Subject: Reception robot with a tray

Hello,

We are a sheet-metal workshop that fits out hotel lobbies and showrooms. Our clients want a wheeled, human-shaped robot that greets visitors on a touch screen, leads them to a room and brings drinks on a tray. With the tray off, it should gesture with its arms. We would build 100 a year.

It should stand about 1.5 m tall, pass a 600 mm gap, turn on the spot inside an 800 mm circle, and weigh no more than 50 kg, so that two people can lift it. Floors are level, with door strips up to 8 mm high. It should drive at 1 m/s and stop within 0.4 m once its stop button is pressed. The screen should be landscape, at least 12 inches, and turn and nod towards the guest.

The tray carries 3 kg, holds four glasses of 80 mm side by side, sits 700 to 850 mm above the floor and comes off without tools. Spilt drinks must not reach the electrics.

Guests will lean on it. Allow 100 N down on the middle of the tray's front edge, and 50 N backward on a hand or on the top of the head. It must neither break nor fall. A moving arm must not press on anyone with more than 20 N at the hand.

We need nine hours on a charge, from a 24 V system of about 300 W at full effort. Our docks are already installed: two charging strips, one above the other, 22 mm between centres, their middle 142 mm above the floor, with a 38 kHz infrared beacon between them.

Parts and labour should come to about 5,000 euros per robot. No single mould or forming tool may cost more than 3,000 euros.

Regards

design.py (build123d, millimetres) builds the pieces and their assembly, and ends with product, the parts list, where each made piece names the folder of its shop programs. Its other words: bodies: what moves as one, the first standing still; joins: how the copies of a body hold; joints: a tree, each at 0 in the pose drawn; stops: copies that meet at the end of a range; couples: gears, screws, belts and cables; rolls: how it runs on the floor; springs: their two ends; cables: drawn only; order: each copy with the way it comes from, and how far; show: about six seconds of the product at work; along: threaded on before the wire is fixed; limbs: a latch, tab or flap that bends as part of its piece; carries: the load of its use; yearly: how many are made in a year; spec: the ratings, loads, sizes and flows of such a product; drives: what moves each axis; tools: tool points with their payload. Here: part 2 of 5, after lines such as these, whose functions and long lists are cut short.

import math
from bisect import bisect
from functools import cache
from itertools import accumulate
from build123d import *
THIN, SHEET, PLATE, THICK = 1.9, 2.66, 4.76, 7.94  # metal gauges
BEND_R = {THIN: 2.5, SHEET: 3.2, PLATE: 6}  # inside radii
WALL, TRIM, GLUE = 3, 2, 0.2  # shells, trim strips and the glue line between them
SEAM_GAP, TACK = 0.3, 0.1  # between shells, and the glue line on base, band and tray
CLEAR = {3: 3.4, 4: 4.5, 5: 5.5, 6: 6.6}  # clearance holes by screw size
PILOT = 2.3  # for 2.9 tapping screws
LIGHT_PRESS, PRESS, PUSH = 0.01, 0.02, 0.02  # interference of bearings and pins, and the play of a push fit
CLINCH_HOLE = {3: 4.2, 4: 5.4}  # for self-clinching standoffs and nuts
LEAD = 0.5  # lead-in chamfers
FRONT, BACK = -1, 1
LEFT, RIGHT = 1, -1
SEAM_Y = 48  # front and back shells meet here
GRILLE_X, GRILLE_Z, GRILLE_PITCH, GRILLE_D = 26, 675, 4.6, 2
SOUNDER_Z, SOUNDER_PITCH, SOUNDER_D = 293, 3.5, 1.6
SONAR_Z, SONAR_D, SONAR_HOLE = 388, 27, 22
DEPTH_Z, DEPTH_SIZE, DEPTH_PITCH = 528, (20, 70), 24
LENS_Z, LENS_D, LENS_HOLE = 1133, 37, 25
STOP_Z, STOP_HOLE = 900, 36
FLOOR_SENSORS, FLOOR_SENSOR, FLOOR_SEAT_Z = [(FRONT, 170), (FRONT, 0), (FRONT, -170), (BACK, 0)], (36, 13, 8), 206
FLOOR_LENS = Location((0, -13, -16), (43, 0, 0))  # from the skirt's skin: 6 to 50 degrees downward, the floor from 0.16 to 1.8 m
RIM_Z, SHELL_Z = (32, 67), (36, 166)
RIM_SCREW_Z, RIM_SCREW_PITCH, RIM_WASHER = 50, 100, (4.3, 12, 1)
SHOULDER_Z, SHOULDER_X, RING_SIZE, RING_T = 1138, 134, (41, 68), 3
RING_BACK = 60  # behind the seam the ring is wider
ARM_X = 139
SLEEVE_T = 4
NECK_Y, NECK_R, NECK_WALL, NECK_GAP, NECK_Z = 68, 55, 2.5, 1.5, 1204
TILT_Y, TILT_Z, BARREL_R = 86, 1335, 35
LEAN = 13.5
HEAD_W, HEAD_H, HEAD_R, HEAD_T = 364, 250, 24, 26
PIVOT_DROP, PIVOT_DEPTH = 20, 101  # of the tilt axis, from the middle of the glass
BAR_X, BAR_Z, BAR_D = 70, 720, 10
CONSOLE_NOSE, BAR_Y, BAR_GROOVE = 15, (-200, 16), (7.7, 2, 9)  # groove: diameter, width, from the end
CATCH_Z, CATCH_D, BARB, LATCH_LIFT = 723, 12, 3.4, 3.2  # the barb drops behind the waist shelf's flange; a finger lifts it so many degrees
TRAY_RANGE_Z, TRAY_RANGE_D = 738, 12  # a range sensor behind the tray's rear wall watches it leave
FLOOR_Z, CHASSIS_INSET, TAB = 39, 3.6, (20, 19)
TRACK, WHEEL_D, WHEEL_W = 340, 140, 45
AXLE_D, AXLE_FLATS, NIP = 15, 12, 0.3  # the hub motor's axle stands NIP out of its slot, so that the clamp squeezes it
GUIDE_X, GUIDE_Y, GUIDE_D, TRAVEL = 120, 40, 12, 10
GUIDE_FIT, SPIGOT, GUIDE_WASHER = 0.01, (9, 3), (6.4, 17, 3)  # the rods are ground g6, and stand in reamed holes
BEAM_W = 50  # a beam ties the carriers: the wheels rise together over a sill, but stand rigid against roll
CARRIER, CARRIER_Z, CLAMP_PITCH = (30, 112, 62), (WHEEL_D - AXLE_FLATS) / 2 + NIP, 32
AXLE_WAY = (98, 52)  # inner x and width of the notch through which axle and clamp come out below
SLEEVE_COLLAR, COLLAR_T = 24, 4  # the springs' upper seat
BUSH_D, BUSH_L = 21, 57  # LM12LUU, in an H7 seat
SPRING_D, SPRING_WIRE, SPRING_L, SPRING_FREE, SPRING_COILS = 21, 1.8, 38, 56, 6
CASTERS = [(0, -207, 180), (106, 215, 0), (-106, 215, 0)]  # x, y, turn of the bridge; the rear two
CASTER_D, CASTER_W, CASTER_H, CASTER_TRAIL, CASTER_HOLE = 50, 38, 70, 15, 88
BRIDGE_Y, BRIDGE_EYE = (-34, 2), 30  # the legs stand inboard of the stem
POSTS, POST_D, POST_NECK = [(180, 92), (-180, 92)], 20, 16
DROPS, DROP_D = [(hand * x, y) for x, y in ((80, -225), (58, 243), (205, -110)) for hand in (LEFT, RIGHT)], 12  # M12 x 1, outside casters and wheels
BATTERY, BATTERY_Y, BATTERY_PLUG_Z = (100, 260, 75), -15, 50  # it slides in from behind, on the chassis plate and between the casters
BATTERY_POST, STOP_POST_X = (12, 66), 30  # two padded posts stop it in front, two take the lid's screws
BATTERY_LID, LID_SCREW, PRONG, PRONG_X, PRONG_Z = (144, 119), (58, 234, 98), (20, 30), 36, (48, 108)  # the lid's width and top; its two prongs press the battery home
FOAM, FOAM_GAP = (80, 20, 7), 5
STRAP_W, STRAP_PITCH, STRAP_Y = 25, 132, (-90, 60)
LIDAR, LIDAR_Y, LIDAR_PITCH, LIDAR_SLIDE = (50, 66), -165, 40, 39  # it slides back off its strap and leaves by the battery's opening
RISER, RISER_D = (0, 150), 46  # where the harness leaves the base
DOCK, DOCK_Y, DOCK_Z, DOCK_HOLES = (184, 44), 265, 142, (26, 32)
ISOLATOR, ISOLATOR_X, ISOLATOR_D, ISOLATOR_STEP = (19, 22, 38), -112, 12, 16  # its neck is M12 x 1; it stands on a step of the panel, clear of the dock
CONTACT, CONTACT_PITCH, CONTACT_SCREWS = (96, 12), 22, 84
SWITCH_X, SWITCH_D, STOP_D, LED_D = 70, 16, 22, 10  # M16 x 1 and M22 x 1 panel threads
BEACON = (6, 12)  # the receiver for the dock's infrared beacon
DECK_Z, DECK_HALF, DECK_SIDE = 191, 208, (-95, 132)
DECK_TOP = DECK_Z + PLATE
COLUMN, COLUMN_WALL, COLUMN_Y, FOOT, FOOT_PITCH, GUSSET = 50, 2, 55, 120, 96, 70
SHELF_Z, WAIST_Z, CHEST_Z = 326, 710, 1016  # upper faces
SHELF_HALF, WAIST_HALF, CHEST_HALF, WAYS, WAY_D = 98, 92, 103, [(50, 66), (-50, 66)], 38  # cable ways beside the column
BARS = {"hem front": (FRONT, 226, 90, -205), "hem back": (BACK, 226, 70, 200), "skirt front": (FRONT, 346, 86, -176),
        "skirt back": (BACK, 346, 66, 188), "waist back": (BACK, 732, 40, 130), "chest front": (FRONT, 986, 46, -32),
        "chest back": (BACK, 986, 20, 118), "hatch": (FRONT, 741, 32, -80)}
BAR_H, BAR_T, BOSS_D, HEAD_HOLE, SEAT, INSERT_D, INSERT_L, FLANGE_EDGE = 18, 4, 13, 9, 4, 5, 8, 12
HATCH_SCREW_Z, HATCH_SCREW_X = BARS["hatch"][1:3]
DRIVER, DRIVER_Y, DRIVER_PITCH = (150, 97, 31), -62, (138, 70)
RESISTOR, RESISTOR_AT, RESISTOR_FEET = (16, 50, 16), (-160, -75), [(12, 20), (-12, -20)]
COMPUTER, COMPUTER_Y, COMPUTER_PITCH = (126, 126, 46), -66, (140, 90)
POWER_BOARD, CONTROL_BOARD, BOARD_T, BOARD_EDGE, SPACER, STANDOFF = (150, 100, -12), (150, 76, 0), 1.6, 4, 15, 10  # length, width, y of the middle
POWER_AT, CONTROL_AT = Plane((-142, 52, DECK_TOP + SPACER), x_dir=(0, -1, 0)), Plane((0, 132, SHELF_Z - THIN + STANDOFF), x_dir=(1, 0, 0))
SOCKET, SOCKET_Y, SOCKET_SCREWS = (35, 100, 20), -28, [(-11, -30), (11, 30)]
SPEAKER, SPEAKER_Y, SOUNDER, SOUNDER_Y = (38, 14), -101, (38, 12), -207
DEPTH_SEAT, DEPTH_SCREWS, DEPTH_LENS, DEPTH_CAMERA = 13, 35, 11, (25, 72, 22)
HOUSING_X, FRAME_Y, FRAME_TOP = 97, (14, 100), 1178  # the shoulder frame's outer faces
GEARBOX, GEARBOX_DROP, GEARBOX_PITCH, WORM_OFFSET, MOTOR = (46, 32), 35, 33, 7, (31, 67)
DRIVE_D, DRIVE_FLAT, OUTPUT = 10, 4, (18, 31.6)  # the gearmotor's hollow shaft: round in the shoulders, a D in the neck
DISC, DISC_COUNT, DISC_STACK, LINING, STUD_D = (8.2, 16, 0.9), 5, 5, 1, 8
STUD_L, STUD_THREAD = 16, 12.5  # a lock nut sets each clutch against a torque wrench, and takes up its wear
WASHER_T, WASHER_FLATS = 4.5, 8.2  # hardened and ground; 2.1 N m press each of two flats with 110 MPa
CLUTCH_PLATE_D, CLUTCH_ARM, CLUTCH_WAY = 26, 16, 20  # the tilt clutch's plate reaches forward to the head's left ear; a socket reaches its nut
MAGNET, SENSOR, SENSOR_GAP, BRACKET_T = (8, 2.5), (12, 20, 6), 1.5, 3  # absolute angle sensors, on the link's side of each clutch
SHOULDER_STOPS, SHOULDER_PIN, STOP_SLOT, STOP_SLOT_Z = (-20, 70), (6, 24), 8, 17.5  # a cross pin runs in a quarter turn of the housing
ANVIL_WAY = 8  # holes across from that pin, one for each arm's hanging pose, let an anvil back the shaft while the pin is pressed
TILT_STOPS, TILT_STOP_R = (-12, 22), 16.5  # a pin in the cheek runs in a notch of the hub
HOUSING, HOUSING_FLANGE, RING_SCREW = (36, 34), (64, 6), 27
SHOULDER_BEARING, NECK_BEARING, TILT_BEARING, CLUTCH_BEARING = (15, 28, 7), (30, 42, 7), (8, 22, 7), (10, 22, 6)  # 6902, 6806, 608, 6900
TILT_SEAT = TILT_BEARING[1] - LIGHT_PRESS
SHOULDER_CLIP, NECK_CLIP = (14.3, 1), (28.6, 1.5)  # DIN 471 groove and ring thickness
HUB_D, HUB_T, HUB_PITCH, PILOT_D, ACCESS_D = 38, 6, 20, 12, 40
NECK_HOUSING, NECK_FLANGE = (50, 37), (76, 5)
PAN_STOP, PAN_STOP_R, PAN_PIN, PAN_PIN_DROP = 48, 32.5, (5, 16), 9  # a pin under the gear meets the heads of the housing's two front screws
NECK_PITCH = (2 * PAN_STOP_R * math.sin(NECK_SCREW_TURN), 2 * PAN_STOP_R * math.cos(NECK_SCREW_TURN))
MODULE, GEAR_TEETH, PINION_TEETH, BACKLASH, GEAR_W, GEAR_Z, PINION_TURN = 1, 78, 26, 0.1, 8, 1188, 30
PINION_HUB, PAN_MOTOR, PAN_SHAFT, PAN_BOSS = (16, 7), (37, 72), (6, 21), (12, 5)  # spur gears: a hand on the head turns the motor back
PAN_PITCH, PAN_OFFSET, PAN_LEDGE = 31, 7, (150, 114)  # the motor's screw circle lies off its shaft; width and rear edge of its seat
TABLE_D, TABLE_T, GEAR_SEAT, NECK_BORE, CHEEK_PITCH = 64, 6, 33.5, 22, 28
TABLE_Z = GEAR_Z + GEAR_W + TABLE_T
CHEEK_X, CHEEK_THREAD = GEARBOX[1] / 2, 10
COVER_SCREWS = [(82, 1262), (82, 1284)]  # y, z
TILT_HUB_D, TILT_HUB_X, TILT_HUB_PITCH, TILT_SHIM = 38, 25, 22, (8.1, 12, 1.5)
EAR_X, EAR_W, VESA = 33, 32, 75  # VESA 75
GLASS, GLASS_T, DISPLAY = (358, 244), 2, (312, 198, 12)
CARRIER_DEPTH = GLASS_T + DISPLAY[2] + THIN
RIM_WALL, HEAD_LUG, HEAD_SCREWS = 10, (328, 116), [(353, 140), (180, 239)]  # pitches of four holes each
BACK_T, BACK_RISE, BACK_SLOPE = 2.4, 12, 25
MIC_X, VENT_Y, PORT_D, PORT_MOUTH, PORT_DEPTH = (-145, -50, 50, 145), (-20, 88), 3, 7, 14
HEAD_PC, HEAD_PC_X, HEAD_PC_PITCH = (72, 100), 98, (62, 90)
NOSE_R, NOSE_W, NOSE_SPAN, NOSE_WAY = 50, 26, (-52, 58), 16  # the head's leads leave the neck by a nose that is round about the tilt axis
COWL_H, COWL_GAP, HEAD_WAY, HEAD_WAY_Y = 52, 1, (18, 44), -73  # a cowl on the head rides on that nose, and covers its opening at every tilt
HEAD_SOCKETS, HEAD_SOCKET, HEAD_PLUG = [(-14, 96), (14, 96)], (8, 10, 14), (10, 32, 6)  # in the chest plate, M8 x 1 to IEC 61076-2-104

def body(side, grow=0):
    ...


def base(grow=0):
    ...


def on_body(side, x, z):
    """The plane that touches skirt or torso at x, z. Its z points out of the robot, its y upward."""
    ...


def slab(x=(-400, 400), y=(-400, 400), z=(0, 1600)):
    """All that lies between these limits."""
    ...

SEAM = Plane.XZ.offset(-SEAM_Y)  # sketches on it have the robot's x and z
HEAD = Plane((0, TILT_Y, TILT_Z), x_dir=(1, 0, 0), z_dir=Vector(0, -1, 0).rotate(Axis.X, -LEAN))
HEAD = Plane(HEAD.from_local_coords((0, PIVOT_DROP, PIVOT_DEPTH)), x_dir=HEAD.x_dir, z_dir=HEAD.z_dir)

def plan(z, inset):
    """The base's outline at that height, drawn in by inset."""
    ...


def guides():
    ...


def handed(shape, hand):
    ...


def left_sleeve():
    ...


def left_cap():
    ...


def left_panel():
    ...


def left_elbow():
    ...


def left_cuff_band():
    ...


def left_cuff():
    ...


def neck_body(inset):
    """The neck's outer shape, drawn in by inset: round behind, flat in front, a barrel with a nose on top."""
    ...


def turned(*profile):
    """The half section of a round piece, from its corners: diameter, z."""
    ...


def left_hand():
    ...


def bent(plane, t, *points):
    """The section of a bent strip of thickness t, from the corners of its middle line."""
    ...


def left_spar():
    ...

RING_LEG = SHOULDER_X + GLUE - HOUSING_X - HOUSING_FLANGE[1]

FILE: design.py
def make_shoulder_ring():
    with BuildPart() as part:
        with BuildSketch():
            Ellipse(RING_BACK, RING_SIZE[1])
            split(bisect_by=Plane.YZ)
            with BuildSketch():
                Ellipse(*RING_SIZE)
                split(bisect_by=Plane.YZ, keep=Keep.BOTTOM)
            Circle(HUB_D / 2 + 0.5, mode=Mode.SUBTRACT)
        extrude(amount=RING_T)
        with GridLocations(0, 2 * RING_SCREW, 1, 2):  # legs to the housing
            Cylinder(4.8, RING_LEG, align=(Align.CENTER, Align.CENTER, Align.MAX))
        with Locations((0, 0, RING_T)), GridLocations(0, 2 * RING_SCREW, 1, 2):
            CounterBoreHole(CLEAR[3] / 2, 3.2, RING_LEG + RING_T - 3, RING_LEG + RING_T)
    return part.part


def make_sleeve_left():
    return handed(left_sleeve(), LEFT)


def make_sleeve_right():
    return handed(left_sleeve(), RIGHT)


def make_shoulder_cap_left():
    return handed(left_cap(), LEFT)


def make_shoulder_cap_right():
    return handed(left_cap(), RIGHT)


def make_forearm_panel_left():
    return handed(left_panel(), LEFT)


def make_forearm_panel_right():
    return handed(left_panel(), RIGHT)


def make_elbow_pad_left():
    return handed(left_elbow(), LEFT)


def make_elbow_pad_right():
    return handed(left_elbow(), RIGHT)


def make_cuff_band_left():
    return handed(left_cuff_band(), LEFT)


def make_cuff_band_right():
    return handed(left_cuff_band(), RIGHT)


def make_cuff_left():
    return handed(left_cuff(), LEFT)


def make_cuff_right():
    return handed(left_cuff(), RIGHT)


def make_hand_left():
    return handed(left_hand(), LEFT)


def make_hand_right():
    return handed(left_hand(), RIGHT)


def make_spar_left():
    return handed(left_spar(), LEFT)


def make_spar_right():
    return handed(left_spar(), RIGHT)


# ---------------------------------------------------------------- what is glued into the shells
def facing(side, x, y, z):
    """A plane across y whose z points out of the robot on that side."""
    return Plane((x, y, z), x_dir=(-side, 0, 0), z_dir=(0, side, 0))


def bar_screws(name):
    side, z, x, y = BARS[name]
    return [facing(side, hand * x, y, z) for hand in (LEFT, RIGHT)]


def lining(side, x, z):
    """A strip that lies against the inside of a shell."""
    return (body(side, -WALL - GLUE) & slab(x=x, y=(SEAM_Y + 20 * side, 400 * side), z=z)) - body(side, -WALL - GLUE - TRIM)


def cup(x, y, z, d):
    """The seat for a speaker or sounder of diameter d, behind a front shell."""
    with BuildPart() as part:
        with Locations(facing(FRONT, x, y + 4, z)):
            Cylinder(d / 2 + 2.5, 40, align=(Align.CENTER, Align.CENTER, Align.MIN))
        add(body(FRONT, -WALL - GLUE), mode=Mode.INTERSECT)
        with Locations(facing(BACK, x, y + 4, z)):
            CounterBoreHole(d / 2 - 1.5, d / 2 + 0.1, 4, 50)
    return part.part


def bar(name, from_outside):
    """Two screw bosses on a strip. Screws from outside sink into them; those from the frame run into brass inserts."""
    side, z, x, _ = BARS[name]
    with BuildPart() as part:
        with BuildPart(mode=Mode.PRIVATE) as strip:
            add(slab(x=(-x - FLANGE_EDGE, x + FLANGE_EDGE), y=(SEAM_Y + 20 * side, 400 * side), z=(z - BAR_H / 2, z + BAR_H / 2)))
            add(body(side, -WALL - GLUE - BAR_T), mode=Mode.SUBTRACT)
        with Locations(*bar_screws(name)):
            Cylinder(BOSS_D / 2, 60, align=(Align.CENTER, Align.CENTER, Align.MIN))
        add(strip.part)
        add(body(side, -WALL - GLUE), mode=Mode.INTERSECT)
        for plane in bar_screws(name):
            with Locations(plane.offset(60) if from_outside else plane.reverse()):
                if from_outside:
                    CounterBoreHole(CLEAR[4] / 2, HEAD_HOLE / 2, 60 - SEAT, 60)
                else:
                    Hole(INSERT_D / 2, INSERT_L + 1)
    return part.part


def make_hem_bar_front():
    return bar("hem front", False)


def make_hem_bar_back():
    return bar("hem back", True)


def make_skirt_bar_front():
    return bar("skirt front", False)


def make_skirt_bar_back():
    return bar("skirt back", True)


def make_waist_bar_back():
    return bar("waist back", True)


def make_chest_bar_front():
    return bar("chest front", False)


def make_chest_bar_back():
    return bar("chest back", True)


def make_hatch_bar():
    with BuildPart() as part:
        add(bar("hatch", True))
        add(lining(FRONT, (-14, 14), (GRILLE_Z - 8, HATCH_SCREW_Z)).moved(Location((0, 0.1, 0))))
        for hand in (LEFT, RIGHT):
            with Locations(facing(FRONT, hand * GRILLE_X, SPEAKER_Y, GRILLE_Z)):
                Cylinder(SPEAKER[0] / 2 + 1, 60, mode=Mode.SUBTRACT)
            add(cup(hand * GRILLE_X, SPEAKER_Y, GRILLE_Z, SPEAKER[0]))
        with Locations(facing(FRONT, 0, SPEAKER_Y, BAR_Z)):  # for the tray's latch
            Cylinder((CONSOLE_NOSE + 1) / 2, 40, mode=Mode.SUBTRACT)
        with Locations(facing(FRONT, 0, SPEAKER_Y, TRAY_RANGE_Z)):
            Cylinder(TRAY_RANGE_D / 2 - 1, 40, mode=Mode.SUBTRACT)
    return part.part


def make_sounder_cup():
    with BuildPart() as part:
        add(cup(0, SOUNDER_Y, SOUNDER_Z, SOUNDER[0]))
    return part.part


def make_floor_sensor_seat():
    """z = 0 is the skirt's skin; y runs up it."""
    (_, high, deep), foot = FLOOR_SENSOR, -WALL - GLUE
    nook = [(FLOOR_LENS * Location((0, y, z))).position for y, z in ((-4, -deep - WALL), (-4, -deep - TACK), (high / 2 + TACK, -deep - TACK), (high / 2 + TACK, 0))]
    with BuildPart() as part:
        with BuildSketch(Plane.YZ):
            Polygon((-4, foot), (9, foot), (9, foot - WALL), *[(p.Y, p.Z) for p in nook], align=None)
        extrude(amount=7, both=True)
    return part.part


DEPTH = on_body(FRONT, 0, DEPTH_Z)


def make_depth_bezel():
    with BuildPart() as part:
        with BuildSketch(DEPTH.offset(-DEPTH_SEAT)):  # behind the shell
            RectangleRounded(DEPTH_SCREWS + 9, DEPTH_SIZE[1] + 3, 8)
        extrude(amount=DEPTH_SEAT)
        add(body(FRONT, -WALL - GLUE), mode=Mode.INTERSECT)
        with BuildPart():
            with BuildSketch(SEAM):
                with Locations((0, DEPTH_Z)):
                    RectangleRounded(DEPTH_SIZE[0] - 2 * GLUE, DEPTH_SIZE[1] - 2 * GLUE, 5 - GLUE)
            extrude(amount=300)
            with Locations(DEPTH.offset(-3.5)):
                Box(60, 120, 8, mode=Mode.INTERSECT)
        with Locations(DEPTH.offset(1)), GridLocations(0, DEPTH_PITCH, 1, 3):
            Hole(DEPTH_LENS / 2 + 0.15, 20)
        with Locations(DEPTH.offset(-DEPTH_SEAT).reverse()), GridLocations(DEPTH_SCREWS, 0, 2, 1):
            Hole(PILOT / 2, 7.2)
    return part.part


def bezel(d, rise, hole, bore):
    """A domed ring with a barrel that is glued into the shell."""
    with BuildPart() as part:
        with BuildSketch(Plane.XZ):
            with BuildLine():
                RadiusArc((d / 2, 1), (bore / 2 + 1, rise), -d / 1.4)
                Polyline((bore / 2 + 1, rise), (bore / 2, rise), (bore / 2, -8), (hole / 2 - 0.6, -8), (hole / 2 - 0.1, -7.5), (hole / 2 - 0.1, 0), (d / 2, 0), (d / 2, 1))
            make_face()
        revolve(axis=Axis.Z)
    return part.part


def make_camera_bezel():
    return bezel(LENS_D, 5, LENS_HOLE, 14)


def make_sonar_bezel():
    return bezel(SONAR_D, 3, SONAR_HOLE, 16)


STOP = on_body(BACK, 0, STOP_Z)


def make_stop_bezel():
    with BuildPart() as part:
        with Locations(STOP):
            Cylinder(26, 5)
        add(body(BACK, GLUE), mode=Mode.SUBTRACT)
        with Locations(STOP.offset(-0.5)):
            Cylinder(STOP_HOLE / 2 - GLUE, 6)
            Cylinder(STOP_D / 2 + 0.15, 10, mode=Mode.SUBTRACT)  # IEC 60947-5-1, 22.3
    return part.part


DOCK_FACE, ISOLATOR_FACE = facing(BACK, 0, DOCK_Y, DOCK_Z), facing(BACK, ISOLATOR_X, DOCK_Y - ISOLATOR_STEP, DOCK_Z)


def make_dock_panel():
    with BuildPart() as part:
        with BuildSketch(DOCK_FACE):
            RectangleRounded(*DOCK, 8)
        extrude(amount=-45)
        with BuildSketch(ISOLATOR_FACE):
            with Locations((-5, 0)):
                RectangleRounded(DOCK[1] + 10, DOCK[1], 8)
        extrude(amount=-45)
        with BuildSketch(ISOLATOR_FACE.offset(-WALL)):
            RectangleRounded(DOCK[1] - 5, DOCK[1] - 5, 5.5)
        extrude(amount=-45, mode=Mode.SUBTRACT)
        with BuildSketch(DOCK_FACE.offset(-WALL)):
            RectangleRounded(DOCK[0] - 5, DOCK[1] - 5, 5.5)
            with GridLocations(CONTACT_SCREWS, CONTACT_PITCH, 2, 2):
                Circle(4.5, mode=Mode.SUBTRACT)
        extrude(amount=-45, mode=Mode.SUBTRACT)
        add(base(TACK), mode=Mode.SUBTRACT)
        with Locations(DOCK_FACE):
            with GridLocations(CONTACT_SCREWS, CONTACT_PITCH, 2, 2):
                Hole(PILOT / 2, 20)
            with GridLocations(0, CONTACT_PITCH, 1, 2):
                Hole(3.5, WALL)
            with GridLocations(2 * SWITCH_X, 0, 2, 1):
                Hole(SWITCH_D / 2 + 0.15, WALL)
            Hole((BEACON[0] + GLUE) / 2, WALL)
        with Locations(ISOLATOR_FACE):
            Hole(ISOLATOR_D / 2 + 0.15, WALL)
    return part.part


def make_charging_contact():
    with BuildPart() as part:
        with BuildSketch():
            SlotOverall(*CONTACT)
            with GridLocations(CONTACT_SCREWS, 0, 2, 1):
                Circle(CLEAR[3] / 2, mode=Mode.SUBTRACT)
        extrude(amount=SHEET)
    return part.part


# ---------------------------------------------------------------- chassis and suspension
def strap_screws():
    return [(hand * STRAP_PITCH / 2, y) for y in (*STRAP_Y, LIDAR_Y) for hand in (LEFT, RIGHT)]


def make_chassis_plate():
    with BuildPart() as part:
        with BuildSketch():
            add(plan(FLOOR_Z, CHASSIS_INSET))
            with GridLocations(TRACK, 0, 2, 1):
                RectangleRounded(WHEEL_W + 9, WHEEL_D + 6, 8, mode=Mode.SUBTRACT)
            with GridLocations(TRACK / 2 + AXLE_WAY[0], 0, 2, 1):
                RectangleRounded(TRACK / 2 - AXLE_WAY[0], AXLE_WAY[1], 5, mode=Mode.SUBTRACT)
            with Locations((0, LIDAR_Y)):  # for a key to the lidar's screws
                SlotCenterToCenter(LIDAR_PITCH, 2 * HEAD_HOLE, mode=Mode.SUBTRACT)
            with Locations([c[:2] for c in CASTERS]):
                Circle(CASTER_HOLE / 2, mode=Mode.SUBTRACT)
            with Locations(POSTS):
                Circle(CLEAR[6] / 2, mode=Mode.SUBTRACT)
            with Locations(guides()):
                Circle(SPIGOT[0] / 2, mode=Mode.SUBTRACT)
            with Locations(strap_screws()):
                Circle(4 / 2, mode=Mode.SUBTRACT)  # M4
            with Locations(DROPS):
                Circle(DROP_D / 2, mode=Mode.SUBTRACT)
        extrude(amount=-PLATE)
    return part.part


def make_rim_tab():
    with BuildPart() as part:
        with BuildSketch() as flat:
            with Locations((0, FLOOR_Z - RIM_SCREW_Z + 0.2)):
                Rectangle(*TAB, align=(Align.CENTER, Align.MIN))
            fillet(flat.vertices().group_by(Axis.Y)[-1], 4)
            Circle(4 / 2, mode=Mode.SUBTRACT)  # M4
        extrude(amount=-PLATE)
    return part.part


def make_caster_bridge():
    x, top, (inner, outer) = CASTER_HOLE / 2 + 1 + PLATE / 2, CASTER_H - FLOOR_Z + PLATE / 2, BRIDGE_Y
    with BuildPart() as part:
        extrude(bent(Plane.XZ.offset(-outer), PLATE, (-x, 0), (-x, top), (x, top), (x, 0)), outer - inner, dir=(0, -1, 0))
        with Locations((0, 0, top)):
            Cylinder(BRIDGE_EYE / 2, PLATE)
            Cylinder(10.5 / 2, 10, mode=Mode.SUBTRACT)
    return part.part


def make_strap():
    x, top, toe = (BATTERY[0] + THIN) / 2 + 0.5, BATTERY[2] + FOAM_GAP + THIN / 2, STRAP_PITCH / 2 + 10
    with BuildPart() as part:
        extrude(bent(Plane.XZ, THIN, (-toe, THIN / 2), (-x, THIN / 2), (-x, top), (x, top), (x, THIN / 2), (toe, THIN / 2)), STRAP_W / 2, both=True)
        with GridLocations(STRAP_PITCH, 0, 2, 1):
            Cylinder(CLEAR[4] / 2, 10, mode=Mode.SUBTRACT)
        with Locations((0, 0, top)), GridLocations(LIDAR_PITCH, 0, 2, 1):
            Cylinder(CLEAR[3] / 2, 10, mode=Mode.SUBTRACT)
    return part.part


PRONG_Y = BATTERY_Y + BATTERY[1] / 2
STOP_POSTS = [facing(BACK, hand * STOP_POST_X, BATTERY_Y - BATTERY[1] / 2 - FOAM_GAP, LID_SCREW[2]) for hand in (LEFT, RIGHT)]


def lid_screws():
    x, y, z = LID_SCREW
    return [facing(BACK, hand * x, y, z) for hand in (LEFT, RIGHT)]


def make_battery_post():
    with BuildPart() as part:
        with BuildSketch() as flat:
            with Locations((0, FLOOR_Z - LID_SCREW[2])):
                Rectangle(*BATTERY_POST, align=(Align.CENTER, Align.MIN))
            fillet(flat.vertices().group_by(Axis.Y)[-1], 4)
            Circle(4 / 2, mode=Mode.SUBTRACT)  # M4
        extrude(amount=-PLATE)
    return part.part


def make_battery_lid():
    (low, top), (wide, high) = PRONG_Z, PRONG
    with BuildPart() as inside:
        with BuildSketch(Plane.YZ.offset(PRONG_X)):
            Polygon((PRONG_Y, top), (PRONG_Y, top - high), (DOCK_Y, low), (DOCK_Y, top), align=None)
        extrude(amount=WALL / 2, both=True)
        with BuildSketch(Plane.YZ.offset(PRONG_X)):
            with Locations((PRONG_Y, top)):
                Rectangle(DOCK_Y - PRONG_Y, WALL, align=(Align.MIN, Align.MAX))
                Rectangle(WALL, high, align=(Align.MIN, Align.MAX))
        extrude(amount=wide / 2, both=True)
        mirror(about=Plane.YZ)
        with Locations(*lid_screws()):
            Cylinder(BOSS_D / 2, 40, align=(Align.CENTER, Align.CENTER, Align.MIN))
    with BuildPart() as part:
        add(base(GLUE + WALL) & slab((-BATTERY_LID[0] / 2, BATTERY_LID[0] / 2), (0, 400), (RIM_Z[0], BATTERY_LID[1])))
        add(base(GLUE) - inside.part, mode=Mode.SUBTRACT)
        with Locations(*[plane.offset(40) for plane in lid_screws()]):
            CounterBoreHole(CLEAR[4] / 2, HEAD_HOLE / 2, 40 - SEAT, 40)
    return part.part


def make_wheel_carrier():
    """Its origin is the middle of its underside."""
    with BuildPart() as part:
        Box(*CARRIER, align=(Align.CENTER, Align.CENTER, Align.MIN))
        Box(CARRIER[0], AXLE_D + 0.1, 2 * (AXLE_FLATS - NIP), mode=Mode.SUBTRACT)
        with Locations(Plane.XY.rotated((180, 0, 0))):
            with GridLocations(0, 2 * GUIDE_Y, 1, 2):
                CounterBoreHole((GUIDE_D + 1) / 2, (BUSH_D + PUSH) / 2, BUSH_L, CARRIER[2])
                Cone(BUSH_D / 2 - LEAD, BUSH_D / 2 + LEAD, 2 * LEAD, align=(Align.CENTER, Align.CENTER, Align.MAX), mode=Mode.SUBTRACT)
            with GridLocations(0, CLAMP_PITCH, 1, 2):
                Hole(5 / 2, POST_THREAD)  # M5
                Hole(4.2 / 2, POST_THREAD + 3)
        with Locations((0, 0, CARRIER[2])), GridLocations(0, CLAMP_PITCH, 1, 2):
            Hole(6 / 2, POST_THREAD)  # M6
            Hole(5 / 2, POST_THREAD + 3)
    return part.part


def make_axle_clamp():
    with BuildPart() as part:
        with BuildSketch():
            RectangleRounded(CARRIER[0], CLAMP_PITCH + 18, 4)
            with GridLocations(0, CLAMP_PITCH, 1, 2):
                Circle(CLEAR[5] / 2, mode=Mode.SUBTRACT)
        extrude(amount=PLATE)
    return part.part


def make_axle_beam():
    with BuildPart() as part:
        with BuildSketch():
            RectangleRounded(2 * GUIDE_X + CARRIER[0], BEAM_W, 4)
            with GridLocations(2 * GUIDE_X, CLAMP_PITCH, 2, 2):
                Circle(CLEAR[6] / 2, mode=Mode.SUBTRACT)
        extrude(amount=THICK)
    return part.part


POST_L, POST_THREAD, LID_SEAT = DECK_Z - FLOOR_Z, 14, SHELL_Z[1] - FLOOR_Z
SPRING_Z = CARRIER_Z + CARRIER[2]


def tapped_ends(length):
    """The two M6 holes of a post or guide, each with its drill's point."""
    with BuildPart() as holes:
        revolve(turned((0, 0), (6, 0), (6, POST_THREAD), (5, POST_THREAD), (5, POST_THREAD + 4), (0, POST_THREAD + 5.5)), Axis.Z)
        mirror(about=Plane.XY.offset(length / 2))
    return holes.part


def make_guide_rod():
    """z = 0 is the end of the lower spigot."""
    d, spigot, seat, length = GUIDE_D - GUIDE_FIT, SPIGOT[0] - PUSH, SPIGOT[1], POST_L + 2 * SPIGOT[1]
    half = [(0, 0), (spigot - 2 * LEAD, 0), (spigot, LEAD), (spigot, seat), (d - 0.6, seat), (d, seat + 0.6)]
    with BuildPart() as part:
        revolve(turned(*half, *[(d, length - z) for d, z in half[::-1]]), Axis.Z)
        add(tapped_ends(length), mode=Mode.SUBTRACT)
    return part.part


def make_post():
    with BuildPart() as part:
        revolve(turned((0, 0), (POST_D - 2 * LEAD, 0), (POST_D, LEAD), (POST_D, LID_SEAT), (POST_NECK, LID_SEAT), (POST_NECK, POST_L - LEAD),
                       (POST_NECK - 2 * LEAD, POST_L), (0, POST_L)), Axis.Z)
        add(tapped_ends(POST_L), mode=Mode.SUBTRACT)
    return part.part


def make_stop_sleeve():
    """Seats the spring against the deck, and stops the carrier with its nose. z = 0 is the carrier's top."""
    bore, lid, top = GUIDE_D + 0.2, SPRING_L + COLLAR_T, DECK_Z - SPRING_Z
    with BuildPart() as part:
        revolve(turned((bore, TRAVEL), (POST_NECK - 2 * LEAD, TRAVEL), (POST_NECK, TRAVEL + LEAD), (POST_NECK, SPRING_L), (SLEEVE_COLLAR, SPRING_L),
                       (SLEEVE_COLLAR, lid), (POST_NECK, lid), (POST_NECK, top - LEAD), (POST_NECK - 2 * LEAD, top), (bore, top)), Axis.Z)
    return part.part


def tube(bore, outside, length):
    with BuildPart() as part:
        with BuildSketch():
            Circle(outside / 2)
            if bore:
                Circle(bore / 2, mode=Mode.SUBTRACT)
        extrude(amount=length)
    return part.part

def make_suspension_spring():
    return tube(SPRING_D - 2 * SPRING_WIRE, SPRING_D, SPRING_L)


# ---------------------------------------------------------------- frame
def grid(pitch, x=0, y=0):
    """Four places on a rectangle of these pitches about x, y."""
    return [(x + i * pitch[0] / 2, y + j * pitch[1] / 2) for i in (1, -1) for j in (1, -1)]


def shelf(top, t, front, back, half, side_y, holes):
    """A level plate with a flange at each end for a shell bar. holes: places, diameter. z = 0 is its upper face."""
    (_, z0, x0, y0), (_, z1, x1, y1) = BARS[front], BARS[back]
    way, start = math.copysign(FLANGE_EDGE, z0 - top), BEND_R[t] + t + 2
    with BuildPart() as part:
        extrude(bent(Plane.YZ, t, (y0 + t / 2, z0 - top + way), (y0 + t / 2, -t / 2), (y1 - t / 2, -t / 2), (y1 - t / 2, z1 - top + way)), half, both=True)
        with BuildSketch():
            x0, x1 = x0 + FLANGE_EDGE, x1 + FLANGE_EDGE
            left = [(x0, y0 - 1), (x0, y0 + start), (half, side_y[0]), (half, side_y[1]), (x1, y1 - start), (x1, y1 + 1)]
            Polygon(*left, *[(-x, y) for x, y in left[::-1]], align=None)
            for places, d in holes:
                with Locations(places):
                    Circle(d / 2, mode=Mode.SUBTRACT)
        extrude(amount=60, both=True, mode=Mode.INTERSECT)
        for name in (front, back):
            d = (CLINCH_HOLE[4] if t == THIN else 4) if name == "hatch" or BARS[name][0] == BACK else CLEAR[4]  # M4, unless the screw runs into the bar
            with Locations((0, 0, -top)), Locations(*bar_screws(name)):
                Cylinder(d / 2, 3 * t, mode=Mode.SUBTRACT)
    return part.part


def round_column(plate):
    with BuildPart() as part:
        add(plate)
        with BuildSketch():
            with Locations((0, COLUMN_Y)):
                RectangleRounded(COLUMN + 0.4, COLUMN + 0.4, 2 * COLUMN_WALL)
        extrude(amount=-10, mode=Mode.SUBTRACT)
    return part.part


def board_holes(board):
    length, width, middle = board
    return grid((length - 2 * BOARD_EDGE, width - 2 * BOARD_EDGE), 0, middle)


def board_screws(board, plane):
    """The robot's x and y of a board's four screws."""
    return [tuple(plane.from_local_coords(place))[:2] for place in board_holes(board)]


def resistor_screws():
    return [(RESISTOR_AT[0] + x, RESISTOR_AT[1] + y) for x, y in RESISTOR_FEET]


def make_deck():
    holes = [(POSTS, CLEAR[6]), (guides(), SPIGOT[0]), (grid((FOOT_PITCH, FOOT_PITCH), 0, COLUMN_Y), CLEAR[5]), ([RISER], RISER_D),
             (grid(DRIVER_PITCH, 0, DRIVER_Y), 4), (board_screws(POWER_BOARD, POWER_AT) + resistor_screws(), 3)]
    return shelf(DECK_TOP, PLATE, "hem front", "hem back", DECK_HALF, DECK_SIDE, holes)


def make_computer_shelf():
    holes = [(WAYS, WAY_D), (grid(COMPUTER_PITCH, 0, COMPUTER_Y), CLINCH_HOLE[4]), (board_screws(CONTROL_BOARD, CONTROL_AT), CLINCH_HOLE[3]), ([(0, COMPUTER_Y)], 100)]
    return round_column(shelf(SHELF_Z, THIN, "skirt front", "skirt back", SHELF_HALF, (-120, 120), holes))


def socket_screws():
    return [(hand * BAR_X + x, SOCKET_Y + y) for hand in (LEFT, RIGHT) for x, y in SOCKET_SCREWS]


def make_waist_shelf():
    with BuildPart() as part:
        add(round_column(shelf(WAIST_Z, PLATE, "hatch", "waist back", WAIST_HALF, (-67, 95), [(WAYS, WAY_D), (socket_screws(), 4)])))
        with Locations(facing(FRONT, 0, BARS["hatch"][3], CATCH_Z - WAIST_Z)):
            Cylinder(CATCH_D / 2, 3 * PLATE, mode=Mode.SUBTRACT)
    return part.part


def make_chest_plate():
    return shelf(CHEST_Z, PLATE, "chest front", "chest back", CHEST_HALF, (8, 103), [(WAYS, WAY_D), ([(0, COLUMN_Y)], 20), (HEAD_SOCKETS, HEAD_SOCKET[0])])


COLUMN_Z = (DECK_TOP + THICK, CHEST_Z - PLATE)


def make_column():
    with BuildPart() as part:
        with BuildSketch():
            RectangleRounded(COLUMN, COLUMN, 2 * COLUMN_WALL)
            RectangleRounded(COLUMN - 2 * COLUMN_WALL, COLUMN - 2 * COLUMN_WALL, COLUMN_WALL, mode=Mode.SUBTRACT)
        extrude(amount=COLUMN_Z[1] - COLUMN_Z[0])
    return part.part


def make_column_foot():
    with BuildPart() as part:
        with BuildSketch():
            RectangleRounded(FOOT, FOOT, 10)
            Circle(10, mode=Mode.SUBTRACT)
            with GridLocations(FOOT_PITCH, FOOT_PITCH, 2, 2):
                Circle(5 / 2, mode=Mode.SUBTRACT)  # M5
        extrude(amount=THICK)
    return part.part


def make_gusset():
    with BuildPart() as part:
        with BuildSketch():
            Polygon((6, 0), (GUSSET + 20, 0), (GUSSET + 20, 8), (8, GUSSET), (0, GUSSET), (0, 6), align=None)
        extrude(amount=SHEET)
    return part.part


PINION_AT = Vector(0, NECK_Y) + Vector(MODULE * (GEAR_TEETH + PINION_TEETH) / 2, 0).rotate(Axis.Z, PINION_TURN)
PAN_MOTOR_AT = Location((PINION_AT.X, PINION_AT.Y, FRAME_TOP - SHEET), (0, 0, PINION_TURN))
PAN_SCREWS = [(PAN_OFFSET + PAN_PITCH / 2 * math.cos(turn), PAN_PITCH / 2 * math.sin(turn)) for turn in map(math.radians, (0, 120, 240))]


def shoulder(hand, x):
    """The plane across the shoulder axis at x from the middle; z points outward, y up."""
    return Plane((hand * x, SEAM_Y, SHOULDER_Z), x_dir=(0, hand, 0), z_dir=(hand, 0, 0))


def arm_hub(hand, x):
    """The same plane, turned as the shaft stands when the arm hangs: x points along its stop pin."""
    return Plane(shoulder(hand, x).location * Rotation(0, 0, SHOULDER_STOPS[1] if hand == LEFT else -SHOULDER_STOPS[0]))


def across(x, way):
    """A plane across the shoulder axis whose x points backward, and whose z to the left or right."""
    return Plane((x, SEAM_Y, SHOULDER_Z), x_dir=(0, 1, 0), z_dir=(way, 0, 0))


def make_shoulder_frame():
    x, top = HOUSING_X - SHEET / 2, FRAME_TOP - SHEET / 2
    with BuildPart() as part:
        extrude(bent(Plane.XZ.offset(-FRAME_Y[1]), SHEET, (-x, CHEST_Z), (-x, top), (x, top), (x, CHEST_Z)), FRAME_Y[1] - FRAME_Y[0], dir=(0, -1, 0))
        with BuildSketch(Plane.XY.offset(FRAME_TOP)):
            with Locations((0, PAN_LEDGE[1])):
                RectangleRounded(PAN_LEDGE[0], 40, 6, align=(Align.CENTER, Align.MAX))
        extrude(amount=-SHEET)
        with Locations(shoulder(LEFT, x), shoulder(RIGHT, x)):
            Cylinder(HOUSING[0] / 2 + 0.1, 10, mode=Mode.SUBTRACT)
            with GridLocations(GEARBOX_PITCH, GEARBOX_PITCH, 2, 2):
                Cylinder(CLEAR[4] / 2, 10, mode=Mode.SUBTRACT)
        with Locations((0, NECK_Y, top)):
            Cylinder(NECK_HOUSING[0] / 2 + 0.1, 10, mode=Mode.SUBTRACT)
            with GridLocations(*NECK_PITCH, 2, 2):
                Cylinder(CLEAR[4] / 2, 10, mode=Mode.SUBTRACT)
        with Locations(PAN_MOTOR_AT):
            Cylinder(PAN_BOSS[0] / 2 + 0.1, 10, mode=Mode.SUBTRACT)
            with Locations(PAN_SCREWS):
                Cylinder(CLEAR[3] / 2, 10, mode=Mode.SUBTRACT)
    return part.part


# ---------------------------------------------------------------- shoulder and neck drives
def seats(bearing, press, low, high, extra=0):
    """The bore of a housing from high to low: a seat for a bearing at each end, the lower one deeper by extra."""
    d, w = bearing[1] - press, bearing[2]
    return [(d + 2 * LEAD, high), (d, high - LEAD), (d, high - w), (d - 3, high - w), (d - 3, low + extra + w), (d, low + extra + w), (d, low + LEAD), (d + 2 * LEAD, low)]


# Along a shoulder's axis, from the robot's middle: both ends of the hollow shaft, the clutch washer's inner face, and the end of the stud
GEARBOX_X = HOUSING_X - SHEET - GEARBOX[1] / 2
OUTPUT_X = (GEARBOX_X - OUTPUT[1] / 2, GEARBOX_X + OUTPUT[1] / 2)
WASHER_X = OUTPUT_X[0] - LINING - WASHER_T
STUD_X = WASHER_X + LEAD - STUD_L
SENSOR_X = STUD_X - MAGNET[1] - SENSOR_GAP - SENSOR[2]
FLAT_END = OUTPUT_X[0] + 1 - HOUSING_X


def stop_slot():
    """Its floor stops the arm's pin one way, its round end the other."""
    with BuildSketch(Plane((-SHOULDER_PIN[0] / 2, -SHOULDER_PIN[0] / 2, STOP_SLOT_Z), x_dir=(1, 0, 0), z_dir=(0, 1, 0))) as slot:
        SlotOverall(HOUSING[0], STOP_SLOT, align=(Align.MIN, Align.CENTER))
    return slot.sketch


def anvil_ways():
    """On the housing's skin, across from the stop pin of the right and of the left arm."""
    ways = [Vector(-1, 0).rotate(Axis.Z, abs(stop)) for stop in SHOULDER_STOPS]
    return [Plane(way * HOUSING[0] / 2 + (0, 0, STOP_SLOT_Z), z_dir=way) for way in ways]


def make_shoulder_housing():
    """z = 0 is the face that lies on the frame."""
    (d, length), (flange, t), spigot = HOUSING, HOUSING_FLANGE, -2.3
    with BuildPart() as part:
        revolve(turned((d - 2 * LEAD, spigot), (d, spigot + LEAD), (d, 0), (flange, 0), (flange, t), (d, t), (d, length - LEAD), (d - 2 * LEAD, length),
                       *seats(SHOULDER_BEARING, LIGHT_PRESS, spigot, length, 1 - spigot)), Axis.Z)
        with GridLocations(GEARBOX_PITCH, GEARBOX_PITCH, 2, 2):
            Hole(CLEAR[4] / 2)
        with GridLocations(0, 2 * RING_SCREW, 1, 2):
            Hole(3 / 2)  # M3
        extrude(stop_slot(), d, mode=Mode.SUBTRACT)
        with Locations(*anvil_ways()):
            Hole(ANVIL_WAY / 2, d / 4)
    return part.part


def washer_flats(start, end):
    return [slab(y=(way * WASHER_FLATS / 2, way * DRIVE_D), z=(start, end)) for way in (1, -1)]


def make_shoulder_shaft():
    """z as in its housing. The M8 stud draws the clutch onto the gearmotor's hollow shaft, the hub carries the arm."""
    d, (groove, clip), face, seat = SHOULDER_BEARING[0] + LIGHT_PRESS, SHOULDER_CLIP, ARM_X - HOUSING_X, HOUSING[1]
    end, clutch, drive, tip = STUD_X - HOUSING_X, OUTPUT_X[1] + LINING - HOUSING_X, DRIVE_D - 0.04, face + SLEEVE_T + PLATE - 1
    with BuildPart() as part:
        revolve(turned((0, end), (STUD_D - 1.6, end), (STUD_D, end + 0.8), (STUD_D, end + STUD_L), (drive - 2 * LEAD, end + STUD_L), (drive, end + STUD_L + LEAD),
                       (drive, clutch), (d - 0.6, clutch), (d, clutch + LEAD), (d, 0.7 - clip), (groove, 0.7 - clip),
                       (groove, 1), (d, 1), (d, seat), (d + 3.5, seat), (d + 3.5, face - HUB_T), (HUB_D, face - HUB_T), (HUB_D, face), (PILOT_D, face),
                       (PILOT_D, tip - LEAD), (PILOT_D - 2 * LEAD, tip), (0, tip)), Axis.Z)
        add(washer_flats(end, FLAT_END), mode=Mode.SUBTRACT)
        with GridLocations(HUB_PITCH, HUB_PITCH, 2, 2):
            Hole(4 / 2)  # M4
        with Locations(Plane((0, 0, STOP_SLOT_Z), z_dir=(1, 0, 0))):
            Hole((SHOULDER_PIN[0] - PRESS) / 2)
    return part.part


def make_clutch_washer(t=WASHER_T):
    """Its two flats make it turn with the shaft, so that a slip can't undo the nut."""
    with BuildPart() as part:
        with BuildSketch():
            Circle(OUTPUT[0] / 2)
            with BuildSketch(mode=Mode.SUBTRACT):
                Circle(DRIVE_D / 2 + 0.1)
                Rectangle(OUTPUT[0], WASHER_FLATS + 0.2, mode=Mode.INTERSECT)
        extrude(amount=t)
    return part.part


def make_sensor_bracket():
    """z = 0 lies on the gearbox. It reaches over the shaft's end."""
    x, high = GEARBOX_PITCH / 2, GEARBOX_X - GEARBOX[1] / 2 - SENSOR_X + TACK
    with BuildPart() as part:
        with BuildSketch():
            with Locations((x, 0)):
                RectangleRounded(11, GEARBOX_PITCH + 11, 4)
                with GridLocations(0, GEARBOX_PITCH, 1, 2):
                    Circle(CLEAR[4] / 2, mode=Mode.SUBTRACT)
        extrude(amount=BRACKET_T)
        with BuildSketch(Plane.XZ):
            Polygon((x - 3, 0), (x + 3, 0), (x + 3, high + BRACKET_T), (-SENSOR[0] / 2, high + BRACKET_T), (-SENSOR[0] / 2, high), (x - 3, high), align=None)
        extrude(amount=SENSOR[1] / 2, both=True)
    return part.part


def make_neck_housing():
    """z = 0 is the frame's upper face."""
    (d, length), (flange, t) = NECK_HOUSING, NECK_FLANGE
    with BuildPart() as part:
        revolve(turned((d - 2 * LEAD, -length), (d, LEAD - length), (d, -SHEET - t), (flange, -SHEET - t), (flange, -SHEET), (d, -SHEET), (d, -LEAD), (d - 2 * LEAD, 0),
                       *seats(NECK_BEARING, PRESS, -length, 0)), Axis.Z)
        with GridLocations(*NECK_PITCH, 2, 2):
            Hole(4 / 2)  # M4
    return part.part


CHEEK_SCREWS = (2 * CHEEK_X + THICK, CHEEK_PITCH)


def make_neck_shaft():
    """z = 0 rests on the upper bearing. The head's cables pass its bore."""
    d, (groove, clip), top, seat = NECK_BEARING[0], NECK_CLIP, TABLE_Z - FRAME_TOP, -NECK_HOUSING[1]
    end = seat - 5
    with BuildPart() as part:
        revolve(turned((NECK_BORE + 2, end), (d - 2 * LEAD, end), (d, end + LEAD), (d, seat - clip - 0.1), (groove, seat - clip - 0.1), (groove, seat), (d, seat), (d, 0),
                       (GEAR_SEAT - 0.04, 0), (GEAR_SEAT - 0.04, top - TABLE_T), (TABLE_D, top - TABLE_T), (TABLE_D, top), (NECK_BORE + 2, top), (NECK_BORE, top - 1),
                       (NECK_BORE, end + 1)), Axis.Z)
        with GridLocations(*CHEEK_SCREWS, 2, 2):
            Hole(CLEAR[4] / 2)
    return part.part


def gear_outline(teeth):
    """20 degree involute teeth, one of them on +x."""
    pitch, alpha = MODULE * teeth / 2, math.radians(20)
    base_r, root, tip = pitch * math.cos(alpha), pitch - 1.25 * MODULE, pitch + MODULE

    def flank(r, tooth, hand):
        angle = math.acos(min(base_r / r, 1))
        half = (math.pi * MODULE / 2 - BACKLASH) / (2 * pitch) + math.tan(alpha) - alpha - math.tan(angle) + angle
        return Vector(r, 0).rotate(Axis.Z, math.degrees(hand * half) + 360 * tooth / teeth)

    edges = []
    for k in range(teeth):
        edges += [Edge.make_three_point_arc(*(flank(r, k, hand) for r in (root, pitch, tip))) for hand in (-1, 1)]
        edges += [Edge.make_line(flank(tip, k, -1), flank(tip, k, 1)), Edge.make_line(flank(root, k, 1), flank(root, k + 1, -1))]
    return Face(Wire(edges))


def make_neck_gear():
    with BuildPart() as part:
        extrude(gear_outline(GEAR_TEETH).rotate(Axis.Z, PINION_TURN + 180 / GEAR_TEETH), GEAR_W, dir=(0, 0, 1))
        with Locations((0, 0, GEAR_W)):
            CounterSinkHole(GEAR_SEAT / 2, GEAR_SEAT / 2 + LEAD, counter_sink_angle=90)
        with GridLocations(*CHEEK_SCREWS, 2, 2):
            Hole(CLEAR[4] / 2)
        with Locations((0, -PAN_STOP_R)):
            Hole((PAN_PIN[0] - PRESS) / 2)
    return part.part


def make_pinion():
    d, length = PINION_HUB
    with BuildPart() as part:
        extrude(gear_outline(PINION_TEETH), GEAR_W, dir=(0, 0, 1))
        Cylinder(d / 2, length, align=(Align.CENTER, Align.CENTER, Align.MAX))
        Hole(PAN_SHAFT[0] / 2)
        with Locations(Plane((d / 2, 0, -length / 2), z_dir=(1, 0, 0))):
            Hole(4 / 2, d / 2)  # M4 set screw
    return part.part


def make_neck_cheek():
    """x and y are the robot's y and z, from the tilt axis."""
    half, foot, middle = GEARBOX[0] / 2, TABLE_Z - TILT_Z, NECK_Y - TILT_Y
    with BuildPart() as part:
        with BuildSketch() as flat:
            Polygon((middle - 22, foot), (middle + 22, foot), (half, -GEARBOX_DROP), (half, half), (-half, half), (-half, -GEARBOX_DROP), align=None)
            fillet(flat.vertices().group_by(Axis.Y)[-1], 6.5)
            Circle(TILT_SEAT / 2, mode=Mode.SUBTRACT)
            with Locations((TILT_STOP_R, 0)):
                Circle((PAN_PIN[0] - PRESS) / 2, mode=Mode.SUBTRACT)
            with GridLocations(GEARBOX_PITCH, GEARBOX_PITCH, 2, 2):
                Circle(CLEAR[4] / 2, mode=Mode.SUBTRACT)
            with Locations([(y - TILT_Y, z - TILT_Z) for y, z in COVER_SCREWS]):
                Circle(3 / 2, mode=Mode.SUBTRACT)  # M3
        extrude(amount=THICK)
        with Locations(Plane((middle, foot, THICK / 2), x_dir=(1, 0, 0), z_dir=(0, -1, 0))), GridLocations(CHEEK_PITCH, 0, 2, 1):
            Hole(4 / 2, CHEEK_THREAD)  # M4
            Hole(3.3 / 2, CHEEK_THREAD + 1.4)
    return part.part


TILT_RACE_X = TILT_HUB_X - TILT_SHIM[2]
# Along the tilt axis, to the left: the pin's collar, the clutch washer's inner face, and the root of the stud
TILT_COLLAR_X, TILT_WASHER_X = EAR_X - WASHER_T - LINING, EAR_X + LINING
TILT_STUD_X = TILT_WASHER_X + WASHER_T - LEAD
EAR_SCREWS = {hand: [(way * TILT_HUB_PITCH / 2, -CLUTCH_ARM * (hand == LEFT)) for way in (1, -1)] for hand in (LEFT, RIGHT)}
TILT_SENSOR_X = EAR_X + SHEET + SENSOR_GAP


def make_tilt_pin():
    """A journal on the right, a D section in the gearmotor, and on the left a collar and an M8 stud for the same clutch as in the shoulders."""
    d, drive, face, end = TILT_BEARING[0] - GUIDE_FIT, DRIVE_D - GUIDE_FIT, EAR_X - LINING, TILT_STUD_X + STUD_L
    seat, nose = CHEEK_X + 0.5, CLUTCH_BEARING[0] + 3.5
    with BuildPart() as part:
        revolve(turned((0, -face), (d - 2 * LEAD, -face), (d, LEAD - face), (d, -seat), (drive, -seat), (drive, TILT_RACE_X),
                       (nose, TILT_RACE_X), (nose, TILT_HUB_X), (OUTPUT[0], TILT_HUB_X), (OUTPUT[0], TILT_COLLAR_X), (drive, TILT_COLLAR_X),
                       (drive, TILT_STUD_X - LEAD), (drive - 2 * LEAD, TILT_STUD_X), (STUD_D, TILT_STUD_X), (STUD_D, end - 0.8), (STUD_D - 1.6, end), (0, end)), Axis.Z)
        add(slab(y=(DRIVE_FLAT + 0.02, 10), z=(-seat, seat)), mode=Mode.SUBTRACT)
        add(washer_flats(EAR_X, end), mode=Mode.SUBTRACT)
    return part.part


def make_clutch_plate(t=WASHER_T):
    """It slips between two friction washers on the tilt pin, and carries the head's left ear."""
    with BuildPart() as part:
        with BuildSketch():
            Circle(CLUTCH_PLATE_D / 2)
            with Locations((0, -CLUTCH_ARM - 6)):
                RectangleRounded(TILT_HUB_PITCH + 12, CLUTCH_ARM + 10, 6, align=(Align.CENTER, Align.MIN))
            Circle((DRIVE_D + 0.1) / 2, mode=Mode.SUBTRACT)
            with Locations(EAR_SCREWS[LEFT]):
                Circle(4 / 2, mode=Mode.SUBTRACT)  # M4
        extrude(amount=t)
    return part.part


def make_tilt_hub():
    """It is screwed to the right ear and rides free on the pin. The ends of its notch are the head's stops."""
    ways = [Vector(1, 0).rotate(Axis.Z, 90 - LEAN - stop) for stop in TILT_STOPS]
    with BuildPart() as part:
        with BuildSketch():
            Circle(TILT_HUB_D / 2)
            Circle((TILT_BEARING[0] + PUSH) / 2, mode=Mode.SUBTRACT)
            with GridLocations(TILT_HUB_PITCH, 0, 2, 1):
                Circle(4 / 2, mode=Mode.SUBTRACT)  # M4
            with BuildSketch(mode=Mode.SUBTRACT):
                Polygon(ways[0] * TILT_STOP_R, ways[1] * TILT_STOP_R, ways[1] * TILT_HUB_D, ways[0] * TILT_HUB_D, align=None)
                offset(amount=PAN_PIN[0] / 2)
        extrude(amount=THICK)
    return part.part


def tilt(hand, x):
    """The plane across the tilt axis at x from the middle; z points outward, y to the back of the head."""
    return Plane((hand * x, TILT_Y, TILT_Z), x_dir=-hand * HEAD.y_dir, z_dir=(hand, 0, 0))


def cover_screws(hand):
    return [Plane((hand * (CHEEK_X + THICK), y, z), z_dir=(hand, 0, 0)) for y, z in COVER_SCREWS]


NOSE = Plane((0, TILT_Y, TILT_Z), x_dir=(1, 0, 0), z_dir=HEAD.z_dir.rotate(Axis.X, -sum(TILT_STOPS) / 2))


def neck_cover(hand):
    """Either half is built as a left one."""
    with BuildPart() as part:
        add(neck_body(0))
        if hand == LEFT:
            with BuildSketch(tilt(LEFT, EAR_X)):  # a guard round the clutch's nut
                Circle(CLUTCH_WAY / 2 + NECK_WALL)
            extrude(amount=NECK_R + LEAD - EAR_X)
        with BuildPart(mode=Mode.SUBTRACT):
            add(neck_body(NECK_WALL))
            with Locations(*cover_screws(LEFT)):  # bosses
                Cylinder(5, 40, align=(Align.CENTER, Align.CENTER, Align.MIN), mode=Mode.SUBTRACT)
            if hand == RIGHT:
                with Locations(tilt(LEFT, TILT_SENSOR_X + SENSOR[2] + TACK)):  # the angle sensor's pad
                    Box(*SENSOR[:2], 20, align=(Align.CENTER, Align.CENTER, Align.MIN), mode=Mode.SUBTRACT)
        split(bisect_by=Plane.YZ)  # two halves close round the drive
        with Locations(*[plane.offset(40) for plane in cover_screws(LEFT)]):
            CounterBoreHole(CLEAR[3] / 2, 3.2, 37, 40)
        add(slab(x=(EAR_X - 0.8, EAR_X + SHEET + 0.8), y=(0, TILT_Y - 8), z=(TILT_Z - 21, 1400)), mode=Mode.SUBTRACT)  # for the bracket's ear
        with BuildSketch(tilt(LEFT, EAR_X)):  # for the ear's screws and the clutch's nut
            with Locations(EAR_SCREWS[hand]):
                Circle(HEAD_HOLE / 2)
            if hand == LEFT:
                Circle(CLUTCH_WAY / 2)
        extrude(amount=30, mode=Mode.SUBTRACT)
        with BuildSketch(NOSE):  # for the head's leads
            RectangleRounded(NOSE_WAY, NOSE_WAY, 4)
        extrude(amount=NOSE_R + 1, mode=Mode.SUBTRACT)
    return part.part


def make_neck_cover_left():
    return handed(neck_cover(LEFT), LEFT)


def make_neck_cover_right():
    return handed(neck_cover(RIGHT), RIGHT)


# ---------------------------------------------------------------- head: z = 0 is the glass, y is up the screen
def head_screws():
    return [place for pitch in HEAD_SCREWS for place in grid(pitch)]


def head_ports():
    """The microphone holes below, with one between them for their lamp, and the vents at the sides."""
    return ([Plane((x, -HEAD_H / 2, -PORT_DEPTH), z_dir=(0, -1, 0)) for x in (*MIC_X, 0)]
            + [Plane((hand * HEAD_W / 2, y, -PORT_DEPTH), z_dir=(hand, 0, 0)) for hand in (LEFT, RIGHT) for y in VENT_Y])


def head_opening(lugs):
    with BuildSketch() as opening:
        RectangleRounded(HEAD_W - 2 * RIM_WALL, HEAD_H - 2 * RIM_WALL, HEAD_R - RIM_WALL)
        if lugs:
            with GridLocations(HEAD_W - 2 * RIM_WALL, HEAD_LUG[1], 2, 2):
                Rectangle(30, 24, mode=Mode.SUBTRACT)
            fillet([v for v in opening.vertices() if abs(v.Y) < HEAD_LUG[1] / 2 + 13], 5.5)
    return opening.sketch


def glass_seat():
    with BuildSketch() as seat:
        RectangleRounded(GLASS[0] + 2 * GLUE, GLASS[1] + 2 * GLUE, HEAD_R - 3 + GLUE)
    return seat.sketch


def make_head_rim():
    with BuildPart() as part:
        with BuildSketch():
            RectangleRounded(HEAD_W, HEAD_H, HEAD_R)
        extrude(amount=-HEAD_T)
        chamfer(part.edges().group_by(Axis.Z)[-1], 1)
        extrude(glass_seat(), -GLASS_T - GLUE, mode=Mode.SUBTRACT)
        extrude(head_opening(False), -CARRIER_DEPTH, mode=Mode.SUBTRACT)
        extrude(head_opening(True), -HEAD_T, mode=Mode.SUBTRACT)
        with Locations(grid(HEAD_LUG)):
            Hole(PILOT / 2)
        with Locations([Plane((x, y, -HEAD_T), z_dir=(0, 0, -1)) for x, y in head_screws()]):
            Hole(PILOT / 2, 9)
        with Locations(head_ports()):
            CounterSinkHole(PORT_D / 2, PORT_MOUTH / 2, RIM_WALL + 0.5, 90)
    return part.part


def head_dish(outer):
    """The hollow of the head's back cover, or its outside; the hollow rises from z = 0, the outside from BACK_T."""
    grow = 2 * BACK_T * math.tan(math.radians(BACK_SLOPE / 2)) * outer
    with BuildPart() as part:
        with BuildSketch(Plane.XY.offset(BACK_T * outer)):
            RectangleRounded(HEAD_W - 24 + grow, HEAD_H - 24 + grow, 34 + grow / 2)
        extrude(amount=BACK_RISE, taper=90 - BACK_SLOPE)
    return part.part


def head_back_plan():
    with BuildSketch() as cover:
        RectangleRounded(HEAD_W - 2, HEAD_H - 2, HEAD_R - 1)
        with Locations(head_screws()):
            Circle(CLEAR[3] / 2, mode=Mode.SUBTRACT)
        with Locations((0, -PIVOT_DROP)), GridLocations(2 * EAR_X + SHEET, 0, 2, 1):
            SlotCenterToCenter(EAR_W, 4, rotation=90, mode=Mode.SUBTRACT)
        with Locations((0, -PIVOT_DROP)):
            RectangleRounded(*HEAD_WAY, 5, mode=Mode.SUBTRACT)
        with Locations((0, 60)), GridLocations(12, 0, 13, 1):  # vents
            SlotOverall(30, 4, rotation=90, mode=Mode.SUBTRACT)
    return cover.sketch


def make_head_back():
    with BuildPart() as part:
        with BuildSketch():
            Rectangle(HEAD_W, HEAD_H)
        extrude(amount=BACK_T)
        add(head_dish(True))
        add(head_dish(False), mode=Mode.SUBTRACT)
        extrude(head_back_plan(), 30, mode=Mode.INTERSECT)
    return part.part


def make_display_carrier():
    with BuildPart() as part:
        with BuildSketch():
            RectangleRounded(HEAD_LUG[0] + 12, HEAD_LUG[1] + 22, 5)
            with Locations(grid((VESA, VESA), 0, -PIVOT_DROP)):
                Circle(CLEAR[4] / 2, mode=Mode.SUBTRACT)
            with Locations(grid(HEAD_LUG) + grid(HEAD_PC_PITCH, HEAD_PC_X)):
                Circle(CLEAR[3] / 2, mode=Mode.SUBTRACT)
            with Locations((-HEAD_PC_X, 0)):
                RectangleRounded(*HEAD_PC, 8, mode=Mode.SUBTRACT)
            with Locations((0, 46)):
                RectangleRounded(90, 24, 8, mode=Mode.SUBTRACT)
        extrude(amount=THIN)
    return part.part


def head_bracket(hand):
    """z = 0 lies on the carrier. The right ear reaches up to the tilt axis, the left one to the clutch plate."""
    x, reach, side, inner = EAR_X + SHEET / 2, PIVOT_DEPTH - CARRIER_DEPTH, VESA + 20, 8
    with BuildPart() as part:
        extrude(bent(Plane.XZ, SHEET, (inner, SHEET / 2), (x, SHEET / 2), (x, reach + EAR_W)), EAR_W / 2, both=True)
        with BuildSketch(Plane.YZ):
            if hand == LEFT:
                RectangleRounded(EAR_W, 2 * reach - CLUTCH_WAY, 4)
            else:
                SlotCenterToCenter(2 * reach, EAR_W, rotation=90)
                with Locations((0, reach)):
                    Circle((MAGNET[0] + 0.1) / 2, mode=Mode.SUBTRACT)
            with Locations((0, reach)), Locations(EAR_SCREWS[hand]):
                Circle(CLEAR[4] / 2, mode=Mode.SUBTRACT)
        extrude(amount=side, mode=Mode.INTERSECT)
        with BuildSketch():
            with Locations((inner, 0)):
                RectangleRounded(side / 2 - inner, side, 6, align=(Align.MIN, Align.CENTER))
            with Locations((EAR_X - BEND_R[SHEET] - 2, 0)):
                Rectangle(side, EAR_W + 8, align=(Align.MIN, Align.CENTER), mode=Mode.SUBTRACT)
            with Locations((VESA / 2, VESA / 2), (VESA / 2, -VESA / 2)):
                Circle(CLEAR[4] / 2, mode=Mode.SUBTRACT)
        extrude(amount=SHEET)
    return part.part


def make_head_bracket():
    return head_bracket(RIGHT)


def make_clutch_bracket():
    return head_bracket(LEFT)


COWL_DEPTH = HEAD_T + BACK_RISE + BACK_T + TACK


def make_head_cowl():
    """z = 0 lies on the head's back. A spigot lines the opening there."""
    reach = PIVOT_DEPTH - COWL_DEPTH
    with BuildPart() as part:
        with BuildSketch():
            RectangleRounded(NOSE_W, COWL_H, 4)
            RectangleRounded(NOSE_W - 2 * NECK_WALL, COWL_H - 2 * NECK_WALL, 4 - NECK_WALL, mode=Mode.SUBTRACT)
        extrude(amount=reach)
        with BuildSketch():
            RectangleRounded(NOSE_W + 16, COWL_H + 16, 12)
        extrude(amount=TRIM)
        with BuildSketch():
            RectangleRounded(HEAD_WAY[0] - 1, HEAD_WAY[1] - 1, 4.5)
        extrude(amount=-WALL)
        with BuildSketch():
            RectangleRounded(HEAD_WAY[0] - 4, HEAD_WAY[1] - 4, 3)
        extrude(amount=WALL, both=True, mode=Mode.SUBTRACT)
        with Locations(Plane((0, 0, reach), z_dir=(1, 0, 0))):
            Cylinder(NOSE_R + COWL_GAP, 2 * NOSE_W, mode=Mode.SUBTRACT)
    return part.part


# ---------------------------------------------------------------- circuit boards
def circuit_board(board):
    with BuildPart() as part:
        with BuildSketch():
            with Locations((0, board[2])):
                RectangleRounded(*board[:2], 3)
            with Locations(board_holes(board)):
                Circle(3.2 / 2, mode=Mode.SUBTRACT)
        extrude(amount=BOARD_T)
    return part.part


def make_power_board():
    return circuit_board(POWER_BOARD)


def make_control_board():
    return circuit_board(CONTROL_BOARD)


UP, DOWN = (Align.CENTER, Align.CENTER, Align.MIN), (Align.CENTER, Align.CENTER, Align.MAX)


@cache
def cap_screw(d, length):
    """ISO 4762"""
    head, key = {3: (5.5, 2.5), 4: (7, 3), 5: (8.5, 4), 6: (10, 5)}[d]
    with BuildPart() as part:
        revolve(turned((0, -length), (0.77 * d, -length), (d, 0.12 * d - length), (d, 0), (head, 0), (head, d), (0, d)), Axis.Z)
        with BuildSketch(Plane.XY.offset(d)):
            RegularPolygon(key / 2, 6, major_radius=False)
        extrude(amount=-0.55 * d, mode=Mode.SUBTRACT)
    return part.part
